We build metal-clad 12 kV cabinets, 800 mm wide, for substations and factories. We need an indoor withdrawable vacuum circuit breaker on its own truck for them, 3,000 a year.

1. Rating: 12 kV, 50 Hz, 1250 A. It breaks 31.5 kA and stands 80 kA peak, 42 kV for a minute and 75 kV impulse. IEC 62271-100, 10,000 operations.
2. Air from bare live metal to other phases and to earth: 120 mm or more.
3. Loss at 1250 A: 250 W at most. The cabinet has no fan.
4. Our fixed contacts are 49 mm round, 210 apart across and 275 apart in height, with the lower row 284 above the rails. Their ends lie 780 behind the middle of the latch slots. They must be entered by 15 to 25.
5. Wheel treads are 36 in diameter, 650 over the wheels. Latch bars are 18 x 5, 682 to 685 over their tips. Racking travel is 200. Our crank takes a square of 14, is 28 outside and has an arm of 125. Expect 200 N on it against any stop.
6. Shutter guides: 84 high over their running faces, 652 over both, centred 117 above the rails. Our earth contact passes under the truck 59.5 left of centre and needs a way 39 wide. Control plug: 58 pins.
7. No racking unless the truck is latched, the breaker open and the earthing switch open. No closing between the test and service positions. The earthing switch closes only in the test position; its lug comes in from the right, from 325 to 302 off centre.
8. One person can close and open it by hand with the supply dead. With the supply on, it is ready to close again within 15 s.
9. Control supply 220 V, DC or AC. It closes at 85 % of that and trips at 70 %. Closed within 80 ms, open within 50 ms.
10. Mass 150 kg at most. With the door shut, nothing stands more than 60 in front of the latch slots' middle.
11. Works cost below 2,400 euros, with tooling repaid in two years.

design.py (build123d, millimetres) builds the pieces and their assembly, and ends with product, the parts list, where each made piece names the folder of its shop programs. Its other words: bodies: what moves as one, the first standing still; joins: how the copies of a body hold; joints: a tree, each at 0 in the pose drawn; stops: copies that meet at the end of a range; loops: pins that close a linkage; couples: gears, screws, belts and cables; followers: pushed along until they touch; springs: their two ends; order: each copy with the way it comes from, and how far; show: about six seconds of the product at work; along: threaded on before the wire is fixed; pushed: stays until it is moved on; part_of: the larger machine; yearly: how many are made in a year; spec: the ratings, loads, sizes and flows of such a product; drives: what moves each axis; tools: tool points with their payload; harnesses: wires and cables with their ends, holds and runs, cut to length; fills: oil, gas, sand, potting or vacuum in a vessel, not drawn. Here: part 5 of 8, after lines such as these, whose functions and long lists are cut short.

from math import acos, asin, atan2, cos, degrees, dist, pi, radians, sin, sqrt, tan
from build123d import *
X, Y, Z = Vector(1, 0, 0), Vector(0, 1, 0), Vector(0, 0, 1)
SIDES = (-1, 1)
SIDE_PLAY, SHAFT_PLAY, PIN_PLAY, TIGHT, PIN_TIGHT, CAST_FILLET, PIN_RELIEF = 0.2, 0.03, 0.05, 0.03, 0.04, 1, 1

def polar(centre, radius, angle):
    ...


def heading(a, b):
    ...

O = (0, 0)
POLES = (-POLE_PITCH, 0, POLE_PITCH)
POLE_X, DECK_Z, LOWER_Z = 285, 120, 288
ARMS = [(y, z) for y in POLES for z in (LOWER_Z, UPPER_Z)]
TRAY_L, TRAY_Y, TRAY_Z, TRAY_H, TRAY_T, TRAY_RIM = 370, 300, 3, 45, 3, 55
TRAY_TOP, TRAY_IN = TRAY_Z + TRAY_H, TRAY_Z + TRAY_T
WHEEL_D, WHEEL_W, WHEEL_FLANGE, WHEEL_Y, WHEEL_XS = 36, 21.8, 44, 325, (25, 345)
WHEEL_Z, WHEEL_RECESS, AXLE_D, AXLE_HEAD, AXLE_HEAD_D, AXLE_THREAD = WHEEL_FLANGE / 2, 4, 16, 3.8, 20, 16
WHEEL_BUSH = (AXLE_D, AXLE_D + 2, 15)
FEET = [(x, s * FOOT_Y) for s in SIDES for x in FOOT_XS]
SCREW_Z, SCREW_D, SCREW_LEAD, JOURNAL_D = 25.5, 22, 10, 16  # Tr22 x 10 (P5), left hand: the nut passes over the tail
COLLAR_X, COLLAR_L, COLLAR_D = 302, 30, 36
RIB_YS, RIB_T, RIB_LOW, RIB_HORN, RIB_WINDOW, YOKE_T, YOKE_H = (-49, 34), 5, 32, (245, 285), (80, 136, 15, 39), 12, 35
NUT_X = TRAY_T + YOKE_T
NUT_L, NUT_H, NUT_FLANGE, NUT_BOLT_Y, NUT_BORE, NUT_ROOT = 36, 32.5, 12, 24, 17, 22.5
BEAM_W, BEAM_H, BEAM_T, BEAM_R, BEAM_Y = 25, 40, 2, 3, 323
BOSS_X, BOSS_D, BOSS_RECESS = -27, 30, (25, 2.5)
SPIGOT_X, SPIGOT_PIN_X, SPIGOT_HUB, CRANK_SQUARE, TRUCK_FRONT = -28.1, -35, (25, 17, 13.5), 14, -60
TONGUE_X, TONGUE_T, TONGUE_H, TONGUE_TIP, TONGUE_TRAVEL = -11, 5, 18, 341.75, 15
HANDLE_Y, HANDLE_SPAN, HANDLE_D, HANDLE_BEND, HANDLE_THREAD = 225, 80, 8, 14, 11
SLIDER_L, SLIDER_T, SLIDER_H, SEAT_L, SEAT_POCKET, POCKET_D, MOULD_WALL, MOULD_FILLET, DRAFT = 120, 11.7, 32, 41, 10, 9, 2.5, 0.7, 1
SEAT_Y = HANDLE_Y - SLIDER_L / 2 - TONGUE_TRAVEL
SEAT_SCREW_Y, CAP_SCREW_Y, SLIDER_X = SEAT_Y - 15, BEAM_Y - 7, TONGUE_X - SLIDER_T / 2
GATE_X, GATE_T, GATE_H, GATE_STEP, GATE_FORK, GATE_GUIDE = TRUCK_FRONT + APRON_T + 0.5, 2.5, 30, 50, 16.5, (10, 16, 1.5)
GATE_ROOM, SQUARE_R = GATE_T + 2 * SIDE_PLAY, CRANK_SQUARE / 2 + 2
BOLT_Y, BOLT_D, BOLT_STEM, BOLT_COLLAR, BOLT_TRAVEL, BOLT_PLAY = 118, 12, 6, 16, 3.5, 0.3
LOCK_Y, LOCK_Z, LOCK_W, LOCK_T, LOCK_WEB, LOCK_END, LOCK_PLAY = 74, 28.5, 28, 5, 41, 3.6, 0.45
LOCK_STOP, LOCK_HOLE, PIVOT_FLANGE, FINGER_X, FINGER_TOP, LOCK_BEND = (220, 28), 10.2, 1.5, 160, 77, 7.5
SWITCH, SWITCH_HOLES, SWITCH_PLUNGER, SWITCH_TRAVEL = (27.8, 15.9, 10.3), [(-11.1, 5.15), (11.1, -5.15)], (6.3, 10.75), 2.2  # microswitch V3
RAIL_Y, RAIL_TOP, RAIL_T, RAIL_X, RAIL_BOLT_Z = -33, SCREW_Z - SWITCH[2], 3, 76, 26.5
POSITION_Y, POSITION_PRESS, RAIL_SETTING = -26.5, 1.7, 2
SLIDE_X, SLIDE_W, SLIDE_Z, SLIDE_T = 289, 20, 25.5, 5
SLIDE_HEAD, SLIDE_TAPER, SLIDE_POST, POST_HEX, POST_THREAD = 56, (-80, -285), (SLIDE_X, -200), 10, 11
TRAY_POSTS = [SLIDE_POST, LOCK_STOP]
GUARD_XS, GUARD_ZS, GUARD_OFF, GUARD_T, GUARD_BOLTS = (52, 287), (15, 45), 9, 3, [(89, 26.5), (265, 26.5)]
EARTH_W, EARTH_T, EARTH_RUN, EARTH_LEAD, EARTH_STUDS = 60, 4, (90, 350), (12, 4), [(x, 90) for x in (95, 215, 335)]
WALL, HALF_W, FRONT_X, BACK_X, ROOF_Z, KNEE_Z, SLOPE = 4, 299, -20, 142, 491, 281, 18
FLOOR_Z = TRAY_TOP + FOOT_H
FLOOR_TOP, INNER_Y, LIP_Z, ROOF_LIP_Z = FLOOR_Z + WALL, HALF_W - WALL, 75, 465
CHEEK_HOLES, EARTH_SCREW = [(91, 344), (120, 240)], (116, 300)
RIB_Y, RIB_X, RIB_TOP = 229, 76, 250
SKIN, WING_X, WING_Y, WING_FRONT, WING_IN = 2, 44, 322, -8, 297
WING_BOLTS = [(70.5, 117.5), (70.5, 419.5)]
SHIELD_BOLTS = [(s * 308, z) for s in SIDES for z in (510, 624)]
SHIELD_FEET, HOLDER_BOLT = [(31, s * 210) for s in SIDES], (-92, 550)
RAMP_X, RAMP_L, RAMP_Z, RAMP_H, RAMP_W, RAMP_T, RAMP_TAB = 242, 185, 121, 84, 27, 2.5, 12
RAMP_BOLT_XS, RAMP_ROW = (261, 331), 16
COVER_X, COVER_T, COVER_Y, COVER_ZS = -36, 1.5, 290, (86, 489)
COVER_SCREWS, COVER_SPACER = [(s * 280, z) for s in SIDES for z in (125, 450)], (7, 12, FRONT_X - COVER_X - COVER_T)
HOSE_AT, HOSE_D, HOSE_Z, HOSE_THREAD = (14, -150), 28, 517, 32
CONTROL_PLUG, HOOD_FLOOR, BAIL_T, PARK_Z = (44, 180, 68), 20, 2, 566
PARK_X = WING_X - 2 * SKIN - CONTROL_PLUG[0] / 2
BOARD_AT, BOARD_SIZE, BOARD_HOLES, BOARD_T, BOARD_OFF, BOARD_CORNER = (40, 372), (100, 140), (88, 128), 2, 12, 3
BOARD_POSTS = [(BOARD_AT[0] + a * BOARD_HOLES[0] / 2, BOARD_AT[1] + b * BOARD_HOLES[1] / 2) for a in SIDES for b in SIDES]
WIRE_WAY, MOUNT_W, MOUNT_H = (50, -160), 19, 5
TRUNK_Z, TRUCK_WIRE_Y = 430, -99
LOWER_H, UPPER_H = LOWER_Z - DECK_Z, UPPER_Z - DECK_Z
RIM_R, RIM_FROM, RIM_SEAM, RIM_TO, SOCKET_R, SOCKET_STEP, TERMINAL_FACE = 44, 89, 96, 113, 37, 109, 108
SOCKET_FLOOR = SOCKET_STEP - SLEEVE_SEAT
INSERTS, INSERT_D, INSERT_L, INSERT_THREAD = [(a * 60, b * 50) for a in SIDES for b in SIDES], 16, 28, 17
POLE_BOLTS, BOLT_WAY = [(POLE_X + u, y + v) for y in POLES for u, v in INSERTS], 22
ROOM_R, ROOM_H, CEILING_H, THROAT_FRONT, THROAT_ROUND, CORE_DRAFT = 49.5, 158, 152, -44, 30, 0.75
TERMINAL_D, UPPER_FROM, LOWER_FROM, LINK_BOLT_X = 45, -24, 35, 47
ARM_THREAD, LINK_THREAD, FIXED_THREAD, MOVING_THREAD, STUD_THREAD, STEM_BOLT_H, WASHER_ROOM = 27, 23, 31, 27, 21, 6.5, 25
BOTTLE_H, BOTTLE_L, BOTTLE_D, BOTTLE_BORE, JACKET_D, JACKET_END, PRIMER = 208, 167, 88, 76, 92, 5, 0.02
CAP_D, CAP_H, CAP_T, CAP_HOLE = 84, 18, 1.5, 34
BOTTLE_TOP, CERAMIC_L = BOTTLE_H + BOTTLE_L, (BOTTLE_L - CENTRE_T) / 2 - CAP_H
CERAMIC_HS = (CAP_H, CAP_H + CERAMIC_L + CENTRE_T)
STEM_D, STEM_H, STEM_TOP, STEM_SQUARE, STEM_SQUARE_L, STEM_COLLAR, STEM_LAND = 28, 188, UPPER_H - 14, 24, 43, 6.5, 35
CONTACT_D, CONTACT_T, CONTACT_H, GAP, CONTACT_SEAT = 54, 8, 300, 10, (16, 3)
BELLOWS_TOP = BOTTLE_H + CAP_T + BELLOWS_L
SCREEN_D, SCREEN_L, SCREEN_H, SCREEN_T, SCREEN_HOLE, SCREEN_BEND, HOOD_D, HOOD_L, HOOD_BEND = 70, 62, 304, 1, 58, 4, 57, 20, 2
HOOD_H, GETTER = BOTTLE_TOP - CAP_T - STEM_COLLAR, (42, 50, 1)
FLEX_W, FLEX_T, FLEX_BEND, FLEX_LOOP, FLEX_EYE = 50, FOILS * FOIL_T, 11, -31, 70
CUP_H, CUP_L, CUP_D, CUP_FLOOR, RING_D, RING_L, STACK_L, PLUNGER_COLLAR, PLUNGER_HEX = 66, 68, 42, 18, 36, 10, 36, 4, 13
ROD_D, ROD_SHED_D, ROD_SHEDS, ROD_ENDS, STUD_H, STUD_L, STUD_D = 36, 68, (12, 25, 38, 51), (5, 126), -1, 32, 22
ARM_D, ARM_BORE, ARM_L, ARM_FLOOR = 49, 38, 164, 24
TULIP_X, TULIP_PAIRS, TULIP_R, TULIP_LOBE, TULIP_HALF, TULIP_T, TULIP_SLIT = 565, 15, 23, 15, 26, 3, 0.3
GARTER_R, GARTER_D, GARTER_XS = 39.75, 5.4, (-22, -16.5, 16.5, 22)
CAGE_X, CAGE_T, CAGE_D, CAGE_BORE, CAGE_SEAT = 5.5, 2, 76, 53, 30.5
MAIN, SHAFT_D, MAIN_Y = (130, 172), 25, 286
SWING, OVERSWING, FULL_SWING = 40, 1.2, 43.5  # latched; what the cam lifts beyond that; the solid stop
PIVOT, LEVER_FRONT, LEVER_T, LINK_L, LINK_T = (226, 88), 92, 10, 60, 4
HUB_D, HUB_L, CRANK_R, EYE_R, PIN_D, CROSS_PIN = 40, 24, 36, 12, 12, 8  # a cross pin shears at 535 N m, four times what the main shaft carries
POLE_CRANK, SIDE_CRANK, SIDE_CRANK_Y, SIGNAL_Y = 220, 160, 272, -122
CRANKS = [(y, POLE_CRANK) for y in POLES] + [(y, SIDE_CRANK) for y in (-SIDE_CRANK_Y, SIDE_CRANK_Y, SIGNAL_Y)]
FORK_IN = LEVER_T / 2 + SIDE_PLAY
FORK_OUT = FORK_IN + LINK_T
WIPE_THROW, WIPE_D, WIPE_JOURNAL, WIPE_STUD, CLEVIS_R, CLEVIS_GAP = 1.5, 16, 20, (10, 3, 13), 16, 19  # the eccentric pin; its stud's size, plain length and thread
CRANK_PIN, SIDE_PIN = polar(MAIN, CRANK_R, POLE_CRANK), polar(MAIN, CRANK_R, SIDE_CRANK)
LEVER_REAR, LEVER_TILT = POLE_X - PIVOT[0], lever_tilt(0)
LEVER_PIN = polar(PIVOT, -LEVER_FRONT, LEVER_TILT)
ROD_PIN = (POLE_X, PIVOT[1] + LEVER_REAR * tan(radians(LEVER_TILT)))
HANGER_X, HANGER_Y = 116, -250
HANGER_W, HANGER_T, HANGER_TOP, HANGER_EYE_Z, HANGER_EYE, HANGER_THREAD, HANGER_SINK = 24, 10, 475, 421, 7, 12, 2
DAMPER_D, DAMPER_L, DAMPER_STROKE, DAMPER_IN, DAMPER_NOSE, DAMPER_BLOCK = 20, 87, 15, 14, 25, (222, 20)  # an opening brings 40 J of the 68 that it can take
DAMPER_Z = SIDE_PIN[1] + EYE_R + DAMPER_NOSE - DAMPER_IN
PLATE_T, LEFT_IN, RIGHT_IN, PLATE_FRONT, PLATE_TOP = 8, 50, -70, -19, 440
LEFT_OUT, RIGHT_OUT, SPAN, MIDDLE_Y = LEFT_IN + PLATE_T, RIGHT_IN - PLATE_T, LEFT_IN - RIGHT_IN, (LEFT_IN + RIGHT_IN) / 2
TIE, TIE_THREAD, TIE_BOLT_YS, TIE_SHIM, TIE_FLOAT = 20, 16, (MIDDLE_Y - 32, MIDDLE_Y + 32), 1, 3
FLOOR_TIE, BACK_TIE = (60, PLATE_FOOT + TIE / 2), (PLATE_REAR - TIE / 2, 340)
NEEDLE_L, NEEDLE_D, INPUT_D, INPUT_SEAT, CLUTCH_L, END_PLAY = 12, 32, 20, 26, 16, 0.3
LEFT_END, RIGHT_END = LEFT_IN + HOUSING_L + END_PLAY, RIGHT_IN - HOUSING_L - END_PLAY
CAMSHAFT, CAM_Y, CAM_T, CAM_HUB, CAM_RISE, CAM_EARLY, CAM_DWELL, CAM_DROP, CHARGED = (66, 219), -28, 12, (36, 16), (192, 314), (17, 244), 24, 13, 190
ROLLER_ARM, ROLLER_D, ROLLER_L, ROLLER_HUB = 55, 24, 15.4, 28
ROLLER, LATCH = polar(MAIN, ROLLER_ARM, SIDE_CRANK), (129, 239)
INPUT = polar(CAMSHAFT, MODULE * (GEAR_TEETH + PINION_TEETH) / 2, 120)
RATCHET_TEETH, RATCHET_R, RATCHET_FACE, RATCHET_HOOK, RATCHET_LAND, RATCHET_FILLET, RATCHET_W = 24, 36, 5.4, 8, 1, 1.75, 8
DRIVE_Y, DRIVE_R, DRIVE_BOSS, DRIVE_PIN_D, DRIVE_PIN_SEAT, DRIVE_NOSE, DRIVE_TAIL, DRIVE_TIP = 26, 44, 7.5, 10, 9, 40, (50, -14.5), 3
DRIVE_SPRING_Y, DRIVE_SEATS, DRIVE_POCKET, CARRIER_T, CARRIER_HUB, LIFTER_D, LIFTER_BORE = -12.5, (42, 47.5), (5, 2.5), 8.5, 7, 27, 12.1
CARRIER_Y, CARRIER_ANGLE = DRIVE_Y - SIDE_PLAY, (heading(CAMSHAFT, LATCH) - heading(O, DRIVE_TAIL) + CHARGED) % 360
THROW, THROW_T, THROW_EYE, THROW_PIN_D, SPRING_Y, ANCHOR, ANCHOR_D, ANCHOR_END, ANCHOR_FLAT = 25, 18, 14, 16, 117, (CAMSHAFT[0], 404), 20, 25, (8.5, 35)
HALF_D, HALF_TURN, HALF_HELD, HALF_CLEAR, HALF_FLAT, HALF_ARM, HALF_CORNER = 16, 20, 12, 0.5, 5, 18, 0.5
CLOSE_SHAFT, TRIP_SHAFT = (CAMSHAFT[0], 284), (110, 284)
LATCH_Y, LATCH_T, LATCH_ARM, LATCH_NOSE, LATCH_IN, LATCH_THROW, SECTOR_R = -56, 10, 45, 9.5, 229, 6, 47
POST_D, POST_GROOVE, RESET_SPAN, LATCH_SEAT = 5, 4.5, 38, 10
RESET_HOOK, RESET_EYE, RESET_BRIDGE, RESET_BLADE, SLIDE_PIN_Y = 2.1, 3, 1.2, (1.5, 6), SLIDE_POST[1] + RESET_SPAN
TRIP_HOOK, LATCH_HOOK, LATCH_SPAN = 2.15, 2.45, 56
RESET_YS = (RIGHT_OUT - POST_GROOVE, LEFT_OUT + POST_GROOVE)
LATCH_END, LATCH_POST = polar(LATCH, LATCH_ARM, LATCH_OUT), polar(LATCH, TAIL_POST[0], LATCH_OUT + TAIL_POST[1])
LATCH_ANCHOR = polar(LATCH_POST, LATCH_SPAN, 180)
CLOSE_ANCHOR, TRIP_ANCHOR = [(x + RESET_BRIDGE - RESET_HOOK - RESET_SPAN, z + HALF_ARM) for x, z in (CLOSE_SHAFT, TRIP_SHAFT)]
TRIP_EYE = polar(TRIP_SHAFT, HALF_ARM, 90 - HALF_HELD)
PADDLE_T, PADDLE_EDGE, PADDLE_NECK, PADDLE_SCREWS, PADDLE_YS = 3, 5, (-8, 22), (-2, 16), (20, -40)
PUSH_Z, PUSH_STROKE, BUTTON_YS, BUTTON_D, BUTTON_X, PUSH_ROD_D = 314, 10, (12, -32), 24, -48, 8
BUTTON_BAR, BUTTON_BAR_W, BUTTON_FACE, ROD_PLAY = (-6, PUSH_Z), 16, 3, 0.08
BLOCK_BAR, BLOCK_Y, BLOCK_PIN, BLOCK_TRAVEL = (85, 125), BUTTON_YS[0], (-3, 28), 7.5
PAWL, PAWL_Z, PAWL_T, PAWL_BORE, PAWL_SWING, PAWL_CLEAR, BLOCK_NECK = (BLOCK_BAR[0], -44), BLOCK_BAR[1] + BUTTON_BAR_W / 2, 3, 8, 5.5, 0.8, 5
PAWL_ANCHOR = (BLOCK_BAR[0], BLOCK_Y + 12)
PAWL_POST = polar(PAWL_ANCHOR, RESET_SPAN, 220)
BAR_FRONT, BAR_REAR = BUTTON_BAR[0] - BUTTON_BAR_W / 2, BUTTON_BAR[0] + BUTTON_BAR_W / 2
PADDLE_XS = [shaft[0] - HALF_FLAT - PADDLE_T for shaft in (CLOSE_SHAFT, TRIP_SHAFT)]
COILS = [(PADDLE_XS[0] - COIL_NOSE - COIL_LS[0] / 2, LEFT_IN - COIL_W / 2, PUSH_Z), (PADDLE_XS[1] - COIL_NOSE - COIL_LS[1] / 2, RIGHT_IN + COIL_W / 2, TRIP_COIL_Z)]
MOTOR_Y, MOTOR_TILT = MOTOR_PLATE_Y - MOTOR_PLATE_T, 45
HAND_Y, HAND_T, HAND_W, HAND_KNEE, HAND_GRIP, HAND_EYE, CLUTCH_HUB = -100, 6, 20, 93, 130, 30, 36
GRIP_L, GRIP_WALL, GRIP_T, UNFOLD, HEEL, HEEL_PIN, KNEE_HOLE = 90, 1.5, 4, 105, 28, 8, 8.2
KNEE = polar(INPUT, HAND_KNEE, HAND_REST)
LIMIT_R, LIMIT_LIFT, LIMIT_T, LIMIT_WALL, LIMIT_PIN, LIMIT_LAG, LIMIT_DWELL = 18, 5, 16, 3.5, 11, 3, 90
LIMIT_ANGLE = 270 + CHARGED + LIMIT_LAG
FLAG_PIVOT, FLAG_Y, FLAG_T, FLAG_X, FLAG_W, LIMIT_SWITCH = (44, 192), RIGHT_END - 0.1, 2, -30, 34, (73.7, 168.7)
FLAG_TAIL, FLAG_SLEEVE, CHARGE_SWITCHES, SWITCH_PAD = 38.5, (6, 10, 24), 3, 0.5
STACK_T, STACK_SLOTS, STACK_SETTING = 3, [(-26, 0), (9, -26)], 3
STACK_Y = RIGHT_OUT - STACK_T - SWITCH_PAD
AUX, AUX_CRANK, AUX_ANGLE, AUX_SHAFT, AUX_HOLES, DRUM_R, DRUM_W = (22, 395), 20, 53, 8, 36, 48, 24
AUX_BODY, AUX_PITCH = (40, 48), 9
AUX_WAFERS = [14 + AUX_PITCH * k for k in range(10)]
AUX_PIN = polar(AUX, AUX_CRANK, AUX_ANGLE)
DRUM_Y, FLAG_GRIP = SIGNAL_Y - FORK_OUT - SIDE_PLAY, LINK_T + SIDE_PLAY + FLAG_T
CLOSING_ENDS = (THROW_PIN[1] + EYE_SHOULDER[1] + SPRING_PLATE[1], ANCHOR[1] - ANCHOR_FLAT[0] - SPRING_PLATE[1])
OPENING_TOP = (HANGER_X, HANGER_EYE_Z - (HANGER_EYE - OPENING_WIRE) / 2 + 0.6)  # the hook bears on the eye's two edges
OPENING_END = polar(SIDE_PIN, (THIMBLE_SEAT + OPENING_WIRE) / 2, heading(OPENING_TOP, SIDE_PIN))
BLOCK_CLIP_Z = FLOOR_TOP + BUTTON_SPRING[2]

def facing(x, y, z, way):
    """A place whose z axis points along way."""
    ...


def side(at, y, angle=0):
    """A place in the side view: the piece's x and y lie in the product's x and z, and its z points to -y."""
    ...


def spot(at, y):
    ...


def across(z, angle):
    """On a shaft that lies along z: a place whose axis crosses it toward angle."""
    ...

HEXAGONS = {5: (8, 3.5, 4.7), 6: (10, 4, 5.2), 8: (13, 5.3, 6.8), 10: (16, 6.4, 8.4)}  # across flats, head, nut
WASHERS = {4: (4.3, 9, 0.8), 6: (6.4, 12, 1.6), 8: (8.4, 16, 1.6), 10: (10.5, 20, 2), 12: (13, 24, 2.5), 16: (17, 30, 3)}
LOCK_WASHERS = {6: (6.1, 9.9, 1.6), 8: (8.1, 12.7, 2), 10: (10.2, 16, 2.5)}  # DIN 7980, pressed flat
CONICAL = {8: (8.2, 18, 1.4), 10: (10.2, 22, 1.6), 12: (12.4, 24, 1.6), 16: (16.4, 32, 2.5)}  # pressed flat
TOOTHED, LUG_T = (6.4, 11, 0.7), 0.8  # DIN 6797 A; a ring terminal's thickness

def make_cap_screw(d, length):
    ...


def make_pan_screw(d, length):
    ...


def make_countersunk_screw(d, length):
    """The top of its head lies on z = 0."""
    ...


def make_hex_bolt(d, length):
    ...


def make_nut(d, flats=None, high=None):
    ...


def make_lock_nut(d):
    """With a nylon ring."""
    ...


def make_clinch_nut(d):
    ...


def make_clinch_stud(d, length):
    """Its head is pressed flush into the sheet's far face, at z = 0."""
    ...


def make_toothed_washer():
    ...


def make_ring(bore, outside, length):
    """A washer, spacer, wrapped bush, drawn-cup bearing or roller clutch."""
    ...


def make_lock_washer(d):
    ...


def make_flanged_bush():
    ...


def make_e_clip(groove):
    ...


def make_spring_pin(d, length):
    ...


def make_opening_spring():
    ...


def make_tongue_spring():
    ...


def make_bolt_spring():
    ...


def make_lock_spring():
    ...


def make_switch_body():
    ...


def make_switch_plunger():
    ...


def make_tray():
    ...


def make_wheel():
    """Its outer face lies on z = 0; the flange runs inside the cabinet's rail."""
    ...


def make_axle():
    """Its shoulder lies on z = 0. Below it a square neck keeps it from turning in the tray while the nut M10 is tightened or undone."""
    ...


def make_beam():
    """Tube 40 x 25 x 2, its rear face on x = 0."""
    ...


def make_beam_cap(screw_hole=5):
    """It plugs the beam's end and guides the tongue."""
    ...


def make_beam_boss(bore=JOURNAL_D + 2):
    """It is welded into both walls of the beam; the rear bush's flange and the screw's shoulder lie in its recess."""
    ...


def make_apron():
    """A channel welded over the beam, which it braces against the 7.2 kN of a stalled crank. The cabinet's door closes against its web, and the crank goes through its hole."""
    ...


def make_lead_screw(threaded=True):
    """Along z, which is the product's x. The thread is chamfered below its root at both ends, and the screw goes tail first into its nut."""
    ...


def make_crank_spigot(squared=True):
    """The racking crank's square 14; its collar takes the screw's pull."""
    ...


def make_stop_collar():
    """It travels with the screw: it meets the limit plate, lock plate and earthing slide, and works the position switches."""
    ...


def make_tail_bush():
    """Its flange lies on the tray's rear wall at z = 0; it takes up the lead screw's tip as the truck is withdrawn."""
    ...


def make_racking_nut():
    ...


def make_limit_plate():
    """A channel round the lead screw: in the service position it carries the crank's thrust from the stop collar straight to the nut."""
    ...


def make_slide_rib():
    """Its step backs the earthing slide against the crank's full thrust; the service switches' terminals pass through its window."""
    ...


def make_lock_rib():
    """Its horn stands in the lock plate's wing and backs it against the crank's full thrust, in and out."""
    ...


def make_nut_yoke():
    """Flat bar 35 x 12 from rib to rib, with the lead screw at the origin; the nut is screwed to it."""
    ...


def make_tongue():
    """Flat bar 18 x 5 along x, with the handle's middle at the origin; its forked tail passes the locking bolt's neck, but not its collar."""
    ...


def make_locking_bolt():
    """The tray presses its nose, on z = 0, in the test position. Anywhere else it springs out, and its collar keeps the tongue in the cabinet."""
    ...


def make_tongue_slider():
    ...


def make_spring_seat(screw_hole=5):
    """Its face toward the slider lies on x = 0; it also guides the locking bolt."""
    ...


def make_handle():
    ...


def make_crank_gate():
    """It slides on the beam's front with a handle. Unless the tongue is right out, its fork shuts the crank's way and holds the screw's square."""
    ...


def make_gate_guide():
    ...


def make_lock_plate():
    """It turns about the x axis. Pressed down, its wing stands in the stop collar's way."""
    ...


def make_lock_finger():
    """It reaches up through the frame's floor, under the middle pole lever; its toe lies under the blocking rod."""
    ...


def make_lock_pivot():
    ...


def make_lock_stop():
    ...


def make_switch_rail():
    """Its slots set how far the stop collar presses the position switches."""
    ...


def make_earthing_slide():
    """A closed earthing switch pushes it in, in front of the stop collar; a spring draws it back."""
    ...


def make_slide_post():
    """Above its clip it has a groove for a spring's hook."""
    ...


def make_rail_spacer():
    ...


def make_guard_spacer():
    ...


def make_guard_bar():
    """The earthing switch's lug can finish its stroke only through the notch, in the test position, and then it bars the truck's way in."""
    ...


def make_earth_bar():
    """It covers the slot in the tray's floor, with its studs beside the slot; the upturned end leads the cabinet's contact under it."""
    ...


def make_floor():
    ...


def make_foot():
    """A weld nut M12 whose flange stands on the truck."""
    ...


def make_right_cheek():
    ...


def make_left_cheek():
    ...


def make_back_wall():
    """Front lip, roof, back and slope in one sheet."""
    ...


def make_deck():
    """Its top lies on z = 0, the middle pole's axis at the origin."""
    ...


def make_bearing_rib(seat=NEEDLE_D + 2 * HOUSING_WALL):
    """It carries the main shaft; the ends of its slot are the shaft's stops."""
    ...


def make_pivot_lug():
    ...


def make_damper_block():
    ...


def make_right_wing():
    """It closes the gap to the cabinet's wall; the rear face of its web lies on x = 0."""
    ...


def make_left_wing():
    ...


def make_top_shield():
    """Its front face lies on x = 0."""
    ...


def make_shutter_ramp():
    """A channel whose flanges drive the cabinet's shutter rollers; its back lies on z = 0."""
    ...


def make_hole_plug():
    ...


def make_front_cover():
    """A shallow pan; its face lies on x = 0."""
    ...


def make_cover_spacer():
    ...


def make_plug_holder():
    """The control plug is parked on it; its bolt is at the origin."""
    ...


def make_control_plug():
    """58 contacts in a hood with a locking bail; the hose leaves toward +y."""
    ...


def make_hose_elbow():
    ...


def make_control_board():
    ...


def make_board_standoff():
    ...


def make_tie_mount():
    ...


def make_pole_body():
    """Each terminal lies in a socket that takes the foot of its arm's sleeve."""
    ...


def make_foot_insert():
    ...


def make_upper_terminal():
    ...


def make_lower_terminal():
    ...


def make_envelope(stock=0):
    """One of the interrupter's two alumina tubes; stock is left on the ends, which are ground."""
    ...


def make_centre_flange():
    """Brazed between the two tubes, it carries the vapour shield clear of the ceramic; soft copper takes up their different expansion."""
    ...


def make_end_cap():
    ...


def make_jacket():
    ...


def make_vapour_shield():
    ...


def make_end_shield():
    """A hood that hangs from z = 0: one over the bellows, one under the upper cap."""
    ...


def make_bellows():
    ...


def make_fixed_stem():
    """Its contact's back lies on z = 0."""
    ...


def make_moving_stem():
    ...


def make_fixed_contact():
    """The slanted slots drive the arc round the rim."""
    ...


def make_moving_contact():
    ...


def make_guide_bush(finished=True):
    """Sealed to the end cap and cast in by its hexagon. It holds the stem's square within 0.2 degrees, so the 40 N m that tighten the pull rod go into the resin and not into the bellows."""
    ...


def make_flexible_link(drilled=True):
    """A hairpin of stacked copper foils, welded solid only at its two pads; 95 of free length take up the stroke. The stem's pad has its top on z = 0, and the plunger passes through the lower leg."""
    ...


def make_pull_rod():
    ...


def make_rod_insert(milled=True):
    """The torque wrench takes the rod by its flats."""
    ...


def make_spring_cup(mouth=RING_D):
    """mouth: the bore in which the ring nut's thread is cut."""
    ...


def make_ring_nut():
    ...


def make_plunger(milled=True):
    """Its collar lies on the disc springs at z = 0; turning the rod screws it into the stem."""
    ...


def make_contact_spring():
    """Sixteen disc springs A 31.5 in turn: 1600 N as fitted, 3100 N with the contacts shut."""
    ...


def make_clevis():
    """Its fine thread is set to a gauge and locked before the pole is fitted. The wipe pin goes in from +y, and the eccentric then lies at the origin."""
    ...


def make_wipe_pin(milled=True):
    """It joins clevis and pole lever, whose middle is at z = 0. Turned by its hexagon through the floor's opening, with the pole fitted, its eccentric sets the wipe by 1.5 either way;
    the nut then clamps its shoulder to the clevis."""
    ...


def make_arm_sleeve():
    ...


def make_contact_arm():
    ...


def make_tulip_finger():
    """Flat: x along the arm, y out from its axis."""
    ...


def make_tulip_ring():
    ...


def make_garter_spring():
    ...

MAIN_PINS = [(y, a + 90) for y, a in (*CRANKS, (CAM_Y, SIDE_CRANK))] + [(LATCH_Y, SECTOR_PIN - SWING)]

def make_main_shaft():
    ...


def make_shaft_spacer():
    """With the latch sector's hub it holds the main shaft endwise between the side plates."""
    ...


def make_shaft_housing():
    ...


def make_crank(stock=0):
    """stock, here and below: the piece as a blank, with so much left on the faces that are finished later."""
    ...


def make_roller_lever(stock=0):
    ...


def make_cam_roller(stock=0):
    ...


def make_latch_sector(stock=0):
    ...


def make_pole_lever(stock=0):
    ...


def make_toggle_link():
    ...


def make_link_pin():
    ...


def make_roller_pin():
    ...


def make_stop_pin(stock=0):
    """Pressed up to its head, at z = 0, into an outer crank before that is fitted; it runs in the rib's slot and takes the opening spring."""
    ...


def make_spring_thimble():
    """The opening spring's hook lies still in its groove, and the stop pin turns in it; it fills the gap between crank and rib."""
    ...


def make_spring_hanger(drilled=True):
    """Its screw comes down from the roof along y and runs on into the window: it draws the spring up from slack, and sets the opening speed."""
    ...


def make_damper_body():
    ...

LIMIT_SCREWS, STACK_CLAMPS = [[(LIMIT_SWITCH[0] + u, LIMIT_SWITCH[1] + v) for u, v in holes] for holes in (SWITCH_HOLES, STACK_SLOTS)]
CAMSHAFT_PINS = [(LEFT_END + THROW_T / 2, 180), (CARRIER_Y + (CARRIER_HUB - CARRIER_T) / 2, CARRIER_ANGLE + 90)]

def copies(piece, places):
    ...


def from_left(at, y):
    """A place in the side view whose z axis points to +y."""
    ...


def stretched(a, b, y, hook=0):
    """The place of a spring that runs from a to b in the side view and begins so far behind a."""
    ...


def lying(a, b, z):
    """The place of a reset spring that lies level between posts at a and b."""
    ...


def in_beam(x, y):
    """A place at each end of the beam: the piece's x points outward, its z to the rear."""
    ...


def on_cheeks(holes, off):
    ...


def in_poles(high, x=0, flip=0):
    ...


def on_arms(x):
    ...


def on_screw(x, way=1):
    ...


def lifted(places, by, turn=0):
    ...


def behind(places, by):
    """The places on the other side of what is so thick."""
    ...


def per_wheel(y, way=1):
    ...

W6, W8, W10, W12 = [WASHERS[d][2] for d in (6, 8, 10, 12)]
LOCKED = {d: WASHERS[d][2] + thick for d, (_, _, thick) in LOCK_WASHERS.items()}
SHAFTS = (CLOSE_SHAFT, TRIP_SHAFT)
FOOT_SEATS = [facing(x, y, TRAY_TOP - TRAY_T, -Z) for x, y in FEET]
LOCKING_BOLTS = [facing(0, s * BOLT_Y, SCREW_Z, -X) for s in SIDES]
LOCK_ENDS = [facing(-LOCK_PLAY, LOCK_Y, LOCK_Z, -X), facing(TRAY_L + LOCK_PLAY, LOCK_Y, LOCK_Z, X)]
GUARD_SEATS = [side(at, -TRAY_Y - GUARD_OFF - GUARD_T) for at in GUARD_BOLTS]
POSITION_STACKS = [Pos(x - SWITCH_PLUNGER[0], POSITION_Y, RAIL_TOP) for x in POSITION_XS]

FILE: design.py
CHARGE_STACK, CARRIER_SEATS = side(LIMIT_SWITCH, STACK_Y), [side(at, RIGHT_OUT - STACK_T) for at in STACK_CLAMPS]
SWITCHES = {  # the place of each, the copy that works it, and how far it is pressed
    f"{name} switch {k + 1}": (stack * Pos(0, 0, k * SWITCH[2]), by, pressed)
    for name, stack, count, by, pressed in (("test", POSITION_STACKS[0], 2, "Stop collar-1", POSITION_PRESS), ("service", POSITION_STACKS[1], 2, "Stop collar-1", 0),
                                            ("charge", CHARGE_STACK, CHARGE_SWITCHES, "Charge flag-1", 0))
    for k in range(count)
}
WING_SEATS = on_cheeks(WING_BOLTS, SKIN)
RAMP_SEATS = on_cheeks([(x, RAMP_Z - RAMP_ROW) for x in RAMP_BOLT_XS], RAMP_T)
SHIELD_SEATS = [facing(WING_X + SKIN, y, z, X) for y, z in (*SHIELD_BOLTS, HOLDER_BOLT)]
ROOF_SEATS, COVER_SEATS = [Pos(*at, ROOF_Z + SKIN) for at in SHIELD_FEET], [facing(COVER_X, y, z, -X) for y, z in COVER_SCREWS]
SHEET_NUTS = {"Clinch nut": [*behind(WING_SEATS, SKIN + WALL), *behind(COVER_SEATS, FRONT_X - COVER_X + WALL), *behind(ROOF_SEATS, SKIN + WALL)], "Ramp nut": behind(RAMP_SEATS, RAMP_T + WALL)}
POLE_SEATS = [facing(*at, DECK_Z - WALL, -Z) for at in POLE_BOLTS]
LINK_SEATS = in_poles(ROOM_H - FLEX_T, LINK_BOLT_X, 180)
ARM_SEATS = on_arms(POLE_X + TERMINAL_FACE + ARM_FLOOR)
FINGERS = [Pos(TULIP_X, y, z) * Rot(90 + 360 * k / TULIP_PAIRS, 0, 0) * Pos(0, 0, s * (TULIP_T + TULIP_SLIT) / 2) for y, z in ARMS for k in range(TULIP_PAIRS) for s in SIDES]
LINK_PINS = [from_left(at, y - FORK_OUT) if y > 0 else side(at, y + FORK_OUT) for at in (PIVOT, LEVER_PIN, CRANK_PIN) for y in POLES]
WIPE_PINS = [side((POLE_X - WIPE_THROW, ROD_PIN[1]), y) for y in POLES]
PIN_CLIPS = [*lifted(LINK_PINS, 2 * FORK_OUT + SIDE_PLAY), side(ROLLER, CAM_Y - ROLLER_HUB / 2 - SIDE_PLAY), from_left(SIDE_PIN, SIGNAL_Y + FORK_IN), side(AUX_PIN, DRUM_Y - FLAG_T - SIDE_PLAY, 270)]
TIE_SEATS = [facing(BACK_X, y, BACK_TIE[1], X) for y in TIE_BOLT_YS]
BARS = (FLOOR_TIE, BACK_TIE, BUTTON_BAR)
PLATE_SCREWS = [*[side(at, RIGHT_OUT) for at in BARS], *[from_left(at, LEFT_OUT) for at in (*BARS, BLOCK_BAR)], side(BLOCK_BAR, RIGHT_OUT)]
SHAFT_BEARINGS = [*[facing(*spot(MAIN, s * (RIB_Y - PLATE_T / 2)), Y * s) for s in SIDES], *[side(at, RIGHT_IN) for at in (MAIN, CAMSHAFT)], *[from_left(at, LEFT_IN) for at in (MAIN, CAMSHAFT)]]
PINION_BEARINGS = [side(INPUT, RIGHT_IN), from_left(INPUT, LEFT_IN)]

EARTH_SEATS = [Pos(*at, TRAY_IN + EARTH_T) for at in EARTH_STUDS]
GATE_GUIDES = [facing(-BEAM_W, s * SEAT_SCREW_Y, SCREW_Z, -X) for s in SIDES]
DRIVE_PIVOT, DRIVING_PAWL = polar(CAMSHAFT, DRIVE_R, CARRIER_ANGLE), side(CAMSHAFT, DRIVE_Y + RATCHET_W / 2, CARRIER_ANGLE)
KNEE_SEAT = side(KNEE, HAND_Y - HAND_T - GRIP_T)
RELEASE_TURNS = [Pos(), Pos(spot(TRIP_SHAFT, 0)) * Rot(0, HALF_HELD, 0) * Pos(-spot(TRIP_SHAFT, 0))]  # the latch's rim holds the trip half-shaft aside
COLLAR_PINS = [Pos(COLLAR_X + COLLAR_L / 2, 0, SCREW_Z), side(CAMSHAFT, RIGHT_END) * across(LIMIT_PIN, LIMIT_ANGLE + 90)]
ROD_CLIPS = [*lifted([facing(0, y, PUSH_Z, X) for y in BUTTON_YS], BAR_REAR, -90), Pos(BLOCK_BAR[0], BLOCK_Y, BLOCK_CLIP_Z)]
HUB_PINS = [*[(MAIN, y, a) for y, a in MAIN_PINS], *[(CAMSHAFT, y, a) for y, a in CAMSHAFT_PINS]]
COIL_PLACES = [facing(*at, X) * Rot(0, 0, 180 * k) for k, at in enumerate(COILS)]
RESET_ARMS, PADDLES = list(zip(RELEASE_TURNS, SHAFTS, RESET_YS)), list(zip(RELEASE_TURNS, PADDLE_XS, PADDLE_YS))
SPRING_POSTS = [side(CLOSE_ANCHOR, RIGHT_OUT), from_left(TRIP_ANCHOR, LEFT_OUT), from_left(LATCH_ANCHOR, RIGHT_IN), side(LATCH_POST, LATCH_Y - LATCH_T / 2),
                Pos(SLIDE_X, SLIDE_PIN_Y, SLIDE_Z + SLIDE_T), *[Pos(*at, PAWL_Z + PAWL_T) for at in (PAWL_ANCHOR, PAWL_POST)]]
DAMPER = facing(SIDE_PIN[0], SIDE_CRANK_Y, DAMPER_Z, -Z)
TIE_MOUNTS = {  # the sheet that each sticks on, its place, the way of its bundle, and that bundle's diameter
    "roof": ("Back wall-1", Pos(HOSE_AT[0] - 8, 10, ROOF_Z), -Y, HOSE_D + 2),
    **{f"trunk {k}": ("Back wall-1", facing(BACK_X - WALL, y, TRUNK_Z, -X), Y, 14) for k, y in enumerate((-115, -45, 25, 125, 225), 1)},
    "board": ("Back wall-1", facing(BACK_X - WALL, 255, 395, -X), -Z, 12),
    **{f"cheek {k}": ("Right cheek-1", from_left((WIRE_WAY[0], z), -INNER_Y), -Z, 10) for k, z in enumerate((390, 250, 120), 1)},
    **{f"floor {k}": ("Floor-1", Pos(x, y, FLOOR_TOP), Y, d) for k, (x, y, d) in enumerate(((WIRE_WAY[0], -250, 10), (85, -135, 8)), 1)},
    "plate": ("Right plate-1", side((80, 95), RIGHT_OUT), Z, 8),
    "switch": ("Auxiliary switch-1", facing(AUX[0] + AUX_BODY[0] / 2, MOTOR_Y - AUX_WAFERS[4], AUX[1] - 8, X), -Z, 10),
    **{f"tray {k}": ("Tray-1", Pos(x, TRUCK_WIRE_Y, TRAY_IN), -X, 8) for k, x in enumerate((315, 200, 85), 1)},
}
SPRINGS = {
    "Tongue spring": [facing(SLIDER_X, s * (SEAT_Y - SEAT_POCKET), SCREW_Z, Y * s) for s in SIDES],
    "Bolt spring": [facing(BEAM_T - BEAM_W, s * BOLT_Y, SCREW_Z, X) for s in SIDES],
    "Lock spring": [Pos(*LOCK_STOP, TRAY_IN)],
    "Reset spring": [stretched(CLOSE_ANCHOR, (CLOSE_SHAFT[0], CLOSE_ANCHOR[1]), RESET_YS[0], RESET_HOOK),
                     lying(SLIDE_POST, (SLIDE_X, SLIDE_PIN_Y), SLIDE_Z + SLIDE_T + POST_GROOVE), lying(PAWL_ANCHOR, PAWL_POST, PAWL_Z + PAWL_T + POST_GROOVE)],
    "Trip spring": [stretched(TRIP_ANCHOR, TRIP_EYE, RESET_YS[1], TRIP_HOOK)],
    "Latch spring": [stretched(LATCH_ANCHOR, LATCH_POST, RIGHT_IN + POST_GROOVE, LATCH_HOOK)],
    "Button spring": [*[facing(BAR_FRONT, y, PUSH_Z, -X) for y in BUTTON_YS], Pos(BLOCK_BAR[0], BLOCK_Y, FLOOR_TOP)],
    "Opening spring": [stretched(OPENING_TOP, OPENING_END, HANGER_Y)],
    "Closing spring": [Pos(ANCHOR[0], SPRING_Y, CLOSING_ENDS[0])],
    "Pawl spring": [DRIVING_PAWL * facing(DRIVE_SEATS[0] - DRIVE_POCKET[1], DRIVE_SPRING_Y, 0, X)],
    "Contact spring": in_poles(CUP_H + CUP_FLOOR),
    "Bellows": in_poles(BOTTLE_H + CAP_T),
}

if __name__ == "__main__":
    assembly = Compound(children=[
        # Racking truck
        Pos(0, 0, 0) * make_tray(),  # Tray-1
        *copies(make_wheel(), per_wheel(WHEEL_Y)),  # Wheel
        *copies(make_ring(*WHEEL_BUSH), per_wheel(WHEEL_Y - (WHEEL_W + WHEEL_RECESS + WHEEL_BUSH[2]) / 2)),  # Wheel bush
        *copies(make_axle(), per_wheel(TRAY_Y)),  # Axle
        *copies(make_ring(*WASHERS[16]), per_wheel(TRAY_Y)),  # Axle washer
        *copies(make_lock_washer(10), per_wheel(TRAY_Y - TRAY_T, -1)),  # Axle lock washer
        *copies(make_nut(10), per_wheel(TRAY_Y - TRAY_T - LOCK_WASHERS[10][2], -1)),  # Axle nut
        Pos(0, 0, SCREW_Z) * make_beam(),  # Beam-1
        *copies(make_beam_cap(), [facing(0, s * BEAM_Y, SCREW_Z, Y * s) for s in SIDES]),  # Beam cap
        *copies(make_pan_screw(5, 12), [facing(-BEAM_W, s * CAP_SCREW_Y, SCREW_Z, -X) for s in SIDES]),  # Beam screw
        on_screw(BOSS_X) * make_beam_boss(),  # Beam boss-1
        *copies(make_flanged_bush(), [on_screw(BOSS_X, -1), on_screw(-BOSS_RECESS[1])]),  # Thrust bush
        Pos(0, 0, SCREW_Z) * make_apron(),  # Apron-1
        *copies(make_tongue(), in_beam(TONGUE_X, HANDLE_Y)),  # Tongue
        *copies(make_tongue_slider(), in_beam(SLIDER_X, HANDLE_Y)),  # Tongue slider
        *copies(make_handle(), in_beam(TONGUE_X, HANDLE_Y)),  # Handle
        *copies(make_pan_screw(5, 14), [place * Pos(s * HANDLE_SPAN / 2, 0) for place in in_beam(TONGUE_X + TONGUE_T, HANDLE_Y) for s in SIDES]),  # Handle screw
        *copies(make_crank_gate(), in_beam(-BEAM_W - SIDE_PLAY, 0)),  # Crank gate
        *copies(make_gate_guide(), GATE_GUIDES),  # Gate guide
        *copies(make_pan_screw(5, 16), lifted(GATE_GUIDES, GATE_ROOM + GATE_GUIDE[2])),  # Gate screw
        *copies(make_spring_seat(), in_beam(SLIDER_X, SEAT_Y)),  # Spring seat
        *copies(make_tongue_spring(), SPRINGS["Tongue spring"]),  # Tongue spring
        *copies(make_locking_bolt(), LOCKING_BOLTS),  # Locking bolt
        *copies(make_bolt_spring(), SPRINGS["Bolt spring"]),  # Bolt spring
        *copies(make_e_clip(4), lifted(LOCKING_BOLTS, BEAM_W + BOLT_TRAVEL, -90)),  # Bolt clip
        on_screw(0) * make_lead_screw(),  # Lead screw-1
        on_screw(SPIGOT_X, -1) * make_crank_spigot(),  # Crank spigot-1
        Pos(SPIGOT_PIN_X, 0, SCREW_Z) * make_spring_pin(5, 24),  # Spigot pin-1
        on_screw(COLLAR_X) * make_stop_collar(),  # Stop collar-1
        *copies(make_spring_pin(5, 35), COLLAR_PINS),  # Collar pin
        on_screw(NUT_X) * make_racking_nut(),  # Racking nut-1
        on_screw(TRAY_T) * make_nut_yoke(),  # Nut yoke-1
        side(O, RIB_YS[0]) * make_slide_rib(),  # Slide rib-1
        side(O, RIB_YS[1] + RIB_T) * make_lock_rib(),  # Lock rib-1
        *copies(make_cap_screw(6, 25), [facing(0, s * NUT_BOLT_Y, SCREW_Z, -X) for s in SIDES]),  # Flange screw
        on_screw(TRAY_L) * make_tail_bush(),  # Tail bush-1
        Pos(NUT_X + NUT_L + SIDE_PLAY, 0, TRAY_IN) * make_limit_plate(),  # Limit plate-1
        Pos(0, LOCK_Y, LOCK_Z) * make_lock_plate(),  # Lock plate-1
        Pos(FINGER_X, 0, LOCK_WEB + LOCK_T) * make_lock_finger(),  # Lock finger-1
        *copies(make_lock_pivot(), LOCK_ENDS),  # Lock pivot
        *copies(make_pan_screw(6, 16), lifted(LOCK_ENDS, PIVOT_FLANGE)),  # Pivot screw
        *copies(make_nut(6), behind(LOCK_ENDS, LOCK_PLAY + LOCK_END + LOCK_T)),  # Pivot nut
        Pos(*LOCK_STOP, TRAY_IN) * make_lock_stop(),  # Lock stop-1
        *copies(make_lock_spring(), SPRINGS["Lock spring"]),  # Lock spring
        Pos(0, RAIL_Y, RAIL_TOP) * make_switch_rail(),  # Switch rail-1
        Pos(RAIL_X, RAIL_Y, TRAY_IN) * make_rail_spacer(),  # Rail spacer-1
        Pos(RAIL_X, RAIL_Y, TRAY_Z) * make_clinch_stud(5, 20),  # Rail stud-1
        Pos(RAIL_X, RAIL_Y, RAIL_TOP) * make_lock_nut(5),  # Rail stud nut-1
        facing(TRAY_L, RAIL_Y, RAIL_BOLT_Z, X) * make_cap_screw(6, 14),  # Rail bolt-1
        facing(TRAY_L - TRAY_T - RAIL_T, RAIL_Y, RAIL_BOLT_Z, -X) * make_lock_nut(6),  # Rail nut-1
        *copies(make_switch_body(), [place for place, _, _ in SWITCHES.values()]),  # Microswitch
        *copies(make_switch_plunger(), [place * Pos(0, -pressed) for place, _, pressed in SWITCHES.values()]),  # Microswitch plunger
        *copies(make_pan_screw(3, 25), [stack * Pos(*at, 2 * SWITCH[2]) for stack in POSITION_STACKS for at in SWITCH_HOLES]),  # Switch screw
        Pos(SLIDE_X, 0, SLIDE_Z) * make_earthing_slide(),  # Earthing slide-1
        Pos(*SLIDE_POST, TRAY_IN) * make_slide_post(),  # Slide post-1
        *copies(make_e_clip(4), [Pos(*SLIDE_POST, SLIDE_Z + SLIDE_T + SIDE_PLAY), side(FLAG_PIVOT, FLAG_Y - FLAG_SLEEVE[2] - SIDE_PLAY)]),  # Post clip
        *copies(make_countersunk_screw(4, 12), [facing(*at, TRAY_Z, -Z) for at in TRAY_POSTS]),  # Post screw
        side(O, -TRAY_Y - GUARD_OFF) * make_guard_bar(),  # Guard bar-1
        *copies(make_guard_spacer(), [side(at, -TRAY_Y) for at in GUARD_BOLTS]),  # Guard spacer
        *copies(make_ring(*WASHERS[6]), GUARD_SEATS),  # Guard washer
        *copies(make_cap_screw(6, 25), lifted(GUARD_SEATS, W6)),  # Guard screw
        *copies(make_lock_nut(6), behind(GUARD_SEATS, GUARD_T + GUARD_OFF + TRAY_T)),  # Guard nut
        Pos(0, 0, TRAY_IN) * make_earth_bar(),  # Earth bar-1
        *copies(make_clinch_stud(8, 20), [Pos(*at, TRAY_Z) for at in EARTH_STUDS]),  # Earth bar stud
        *copies(make_ring(*CONICAL[8]), EARTH_SEATS),  # Earth bar washer
        *copies(make_nut(8), lifted(EARTH_SEATS, CONICAL[8][2])),  # Earth bar nut
        *copies(make_ring(*WASHERS[12]), FOOT_SEATS),  # Truck washer
        *copies(make_cap_screw(12, 20), lifted(FOOT_SEATS, W12)),  # Truck bolt
        # Frame, shields and cover
        Pos(0, 0, FLOOR_Z) * make_floor(),  # Floor-1
        *copies(make_foot(), [Pos(x, y, TRAY_TOP) for x, y in FEET]),  # Foot
        Pos(0, -HALF_W, 0) * make_right_cheek(),  # Right cheek-1
        Pos(0, HALF_W, 0) * make_left_cheek(),  # Left cheek-1
        Pos(0, 0, 0) * make_back_wall(),  # Back wall-1
        Pos(POLE_X, 0, DECK_Z) * make_deck(),  # Deck-1
        *copies(make_bearing_rib(), [side(O, s * RIB_Y) for s in SIDES]),  # Bearing rib
        *copies(make_pivot_lug(), [side(PIVOT, y + v) for y in POLES for v in (-FORK_IN, FORK_OUT)]),  # Pivot lug
        Pos(SIDE_PIN[0], SIDE_CRANK_Y, DAMPER_BLOCK[0]) * make_damper_block(),  # Damper block-1
        Pos(WING_X, 0, 0) * make_right_wing(),  # Right wing-1
        Pos(WING_X, 0, 0) * make_left_wing(),  # Left wing-1
        *copies(make_ring(*WASHERS[6]), WING_SEATS),  # Wing washer
        *copies(make_lock_washer(6), lifted(WING_SEATS, W6)),  # Wing lock washer
        *copies(make_cap_screw(6, 14), lifted(WING_SEATS, LOCKED[6])),  # Wing fixing screw
        *copies(make_clinch_nut(6), SHEET_NUTS["Clinch nut"]),  # Clinch nut
        Pos(WING_X, 0, 0) * make_top_shield(),  # Top shield-1
        *copies(make_cap_screw(6, 16), behind(SHIELD_SEATS, 2 * SKIN)),  # Shield bolt
        *copies(make_ring(*WASHERS[6]), SHIELD_SEATS),  # Shield washer
        *copies(make_lock_washer(6), lifted(SHIELD_SEATS, W6)),  # Shield lock washer
        *copies(make_nut(6), lifted(SHIELD_SEATS, LOCKED[6])),  # Shield nut
        *copies(make_cap_screw(6, 12), ROOF_SEATS),  # Roof screw
        *copies(make_shutter_ramp(), on_cheeks([(RAMP_X, RAMP_Z)], 0)),  # Shutter ramp
        *copies(make_ring(*WASHERS[8]), RAMP_SEATS),  # Ramp washer
        *copies(make_lock_washer(8), lifted(RAMP_SEATS, W8)),  # Ramp lock washer
        *copies(make_hex_bolt(8, 16), lifted(RAMP_SEATS, LOCKED[8])),  # Ramp bolt
        *copies(make_clinch_nut(8), SHEET_NUTS["Ramp nut"]),  # Ramp nut
        *copies(make_hole_plug(), on_cheeks([MAIN], 0)),  # Hole plug
        side(EARTH_SCREW, -HALF_W) * make_pan_screw(5, 16),  # Earth screw-1
        *copies(make_nut(5), [from_left(EARTH_SCREW, k * (HEXAGONS[5][2] + LUG_T) - INNER_Y) for k in range(2)]),  # Earth nut
        Pos(COVER_X, 0, 0) * make_front_cover(),  # Front cover-1
        *copies(make_cover_spacer(), [facing(COVER_X + COVER_T, y, z, X) for y, z in COVER_SCREWS]),  # Cover spacer
        *copies(make_toothed_washer(), COVER_SEATS),  # Cover washer
        *copies(make_pan_screw(6, 25), lifted(COVER_SEATS, TOOTHED[2])),  # Cover screw
        Pos(WING_X, *HOLDER_BOLT) * make_plug_holder(),  # Plug holder-1
        Pos(PARK_X, HOLDER_BOLT[0], PARK_Z) * make_control_plug(),  # Control plug-1
        Pos(*HOSE_AT, ROOF_Z) * make_hose_elbow(),  # Hose elbow-1
        facing(*HOSE_AT, ROOF_Z - WALL, -Z) * make_nut(HOSE_THREAD, 36, 5),  # Elbow nut-1
        side(BOARD_AT, INNER_Y - BOARD_OFF) * make_control_board(),  # Control board-1
        *copies(make_board_standoff(), [side(at, INNER_Y) for at in BOARD_POSTS]),  # Board standoff
        *copies(make_pan_screw(4, 8), [side(at, INNER_Y - BOARD_OFF - BOARD_T) for at in BOARD_POSTS]),  # Board screw
        *copies(make_tie_mount(), [place for _, place, *_ in TIE_MOUNTS.values()]),  # Tie mount
        # Poles
        *copies(make_pole_body(), in_poles(0)),  # Pole body
        *copies(make_foot_insert(), [place * Pos(*at) for place in in_poles(0) for at in INSERTS]),  # Foot insert
        *copies(make_ring(*WASHERS[10]), POLE_SEATS),  # Pole washer
        *copies(make_cap_screw(10, 20), lifted(POLE_SEATS, W10)),  # Pole bolt
        *copies(make_upper_terminal(), in_poles(UPPER_H)),  # Upper terminal
        *copies(make_ring(*CONICAL[12]), in_poles(UPPER_H + STEM_BOLT_H)),  # Stem washer
        *copies(make_cap_screw(12, 50), in_poles(UPPER_H + STEM_BOLT_H + CONICAL[12][2])),  # Stem bolt
        *copies(make_lower_terminal(), in_poles(LOWER_H)),  # Lower terminal
        *copies(make_jacket(), in_poles(BOTTLE_H)),  # Jacket
        *copies(make_envelope(), [place for high in CERAMIC_HS for place in in_poles(BOTTLE_H + high)]),  # Envelope
        *copies(make_centre_flange(), in_poles(BOTTLE_H + CAP_H + CERAMIC_L)),  # Centre flange
        *copies(make_end_cap(), in_poles(BOTTLE_H) + in_poles(BOTTLE_TOP, flip=180)),  # End cap
        *copies(make_vapour_shield(), in_poles(SCREEN_H)),  # Vapour shield
        *copies(make_end_shield(), in_poles(BELLOWS_TOP + SCREEN_T) + in_poles(HOOD_H)),  # End shield
        *copies(make_ring(*GETTER), in_poles(HOOD_H)),  # Getter
        *copies(make_bellows(), SPRINGS["Bellows"]),  # Bellows
        *copies(make_fixed_stem(), in_poles(CONTACT_H + CONTACT_T)),  # Fixed stem
        *copies(make_fixed_contact(), in_poles(CONTACT_H)),  # Fixed contact
        *copies(make_moving_contact(), in_poles(CONTACT_H - GAP)),  # Moving contact
        *copies(make_moving_stem(), in_poles(STEM_H)),  # Moving stem
        *copies(make_guide_bush(), in_poles(BOTTLE_H)),  # Guide bush
        *copies(make_flexible_link(), in_poles(STEM_H)),  # Flexible link
        *copies(make_ring(*CONICAL[10]), LINK_SEATS),  # Link washer
        *copies(make_cap_screw(10, 30), lifted(LINK_SEATS, CONICAL[10][2])),  # Link bolt
        *copies(make_ring(*CONICAL[12]), in_poles(STEM_H - FLEX_T, flip=180)),  # Plunger washer
        *copies(make_plunger(), in_poles(CUP_H + CUP_FLOOR + STACK_L)),  # Plunger
        *copies(make_ring_nut(), in_poles(CUP_H + CUP_L - RING_L)),  # Ring nut
        *copies(make_contact_spring(), SPRINGS["Contact spring"]),  # Contact spring
        *copies(make_spring_cup(), in_poles(CUP_H)),  # Spring cup
        *copies(make_pull_rod(), in_poles(0)),  # Pull rod
        *copies(make_rod_insert(), in_poles(STUD_H)),  # Rod insert
        *copies(make_nut(12, 18, 6), in_poles(STUD_H, flip=180)),  # Clevis nut
        *copies(make_clevis(), in_poles(ROD_PIN[1] - DECK_Z)),  # Clevis

        *copies(make_wipe_pin(), WIPE_PINS),  # Wipe pin
        *copies(make_ring(*CONICAL[10]), lifted(WIPE_PINS, FORK_OUT)),  # Wipe washer
        *copies(make_nut(10), lifted(WIPE_PINS, FORK_OUT + CONICAL[10][2])),  # Wipe nut
        # Contact arms
        *copies(make_arm_sleeve(), on_arms(POLE_X + SOCKET_FLOOR)),  # Arm sleeve
        *copies(make_contact_arm(), on_arms(POLE_X + TERMINAL_FACE)),  # Contact arm
        *copies(make_ring(*CONICAL[16]), ARM_SEATS),  # Arm washer
        *copies(make_cap_screw(16, 50), lifted(ARM_SEATS, CONICAL[16][2])),  # Arm bolt
        *copies(make_tulip_finger(), FINGERS),  # Tulip finger
        *copies(make_tulip_ring(), [place * Pos(0, 0, s * CAGE_X) * Rot(0, 0, 90) for place in on_arms(TULIP_X) for s in SIDES]),  # Tulip ring
        *copies(make_garter_spring(), [place * Pos(0, 0, x) for place in on_arms(TULIP_X) for x in GARTER_XS]),  # Garter spring
        # Main shaft and pole linkage
        side(MAIN, 0) * make_main_shaft(),  # Main shaft-1
        *copies(make_shaft_housing(), SHAFT_BEARINGS),  # Shaft housing
        *copies(make_ring(SHAFT_D, NEEDLE_D, NEEDLE_L), SHAFT_BEARINGS),  # Shaft bearing
        from_left(MAIN, HUB_L / 2) * make_shaft_spacer(),  # Shaft spacer-1
        *copies(make_crank(), [side(MAIN, y, angle) for y, angle in CRANKS]),  # Crank
        *copies(make_spring_pin(CROSS_PIN, HUB_D), [side(at, y) * across(0, angle) for at, y, angle in HUB_PINS]),  # Hub pin
        side(MAIN, CAM_Y, SIDE_CRANK) * make_roller_lever(),  # Roller lever-1
        side(ROLLER, CAM_Y + ROLLER_L / 2) * make_cam_roller(),  # Cam roller-1
        side(ROLLER, CAM_Y + ROLLER_HUB / 2) * make_roller_pin(),  # Roller pin-1
        side(MAIN, LATCH_Y, -SWING) * make_latch_sector(),  # Latch sector-1
        *copies(make_pole_lever(), [side(PIVOT, y, LEVER_TILT) for y in POLES]),  # Pole lever
        *copies(make_ring(PIN_D, PIN_D + 2, LEVER_T), [side(PIVOT, y + LEVER_T / 2) for y in POLES]),  # Lever bush
        *copies(make_toggle_link(), [side(CRANK_PIN, y + v, heading(CRANK_PIN, LEVER_PIN)) for y in POLES for v in (-FORK_IN, FORK_OUT)]),  # Toggle link
        *copies(make_link_pin(), LINK_PINS),  # Link pin
        *copies(make_e_clip(9), PIN_CLIPS),  # Pin clip
        *copies(make_stop_pin(), [facing(*spot(SIDE_PIN, s * (SIDE_CRANK_Y + LEVER_T / 2)), Y * -s) for s in SIDES]),  # Stop pin
        side(SIDE_PIN, HANGER_Y) * make_spring_thimble(),  # Spring thimble-1
        *copies(make_opening_spring(), SPRINGS["Opening spring"]),  # Opening spring
        facing(HANGER_X, HANGER_Y, HANGER_TOP, X) * make_spring_hanger(),  # Spring hanger-1
        Pos(HANGER_X, HANGER_Y, ROOF_Z) * make_ring(*WASHERS[6]),  # Hanger washer-1
        Pos(HANGER_X, HANGER_Y, ROOF_Z + W6) * make_cap_screw(6, 60),  # Hanger screw-1
        facing(HANGER_X, HANGER_Y, ROOF_Z - WALL, -Z) * make_nut(6),  # Hanger nut-1
        DAMPER * make_damper_body(),  # Damper body-1
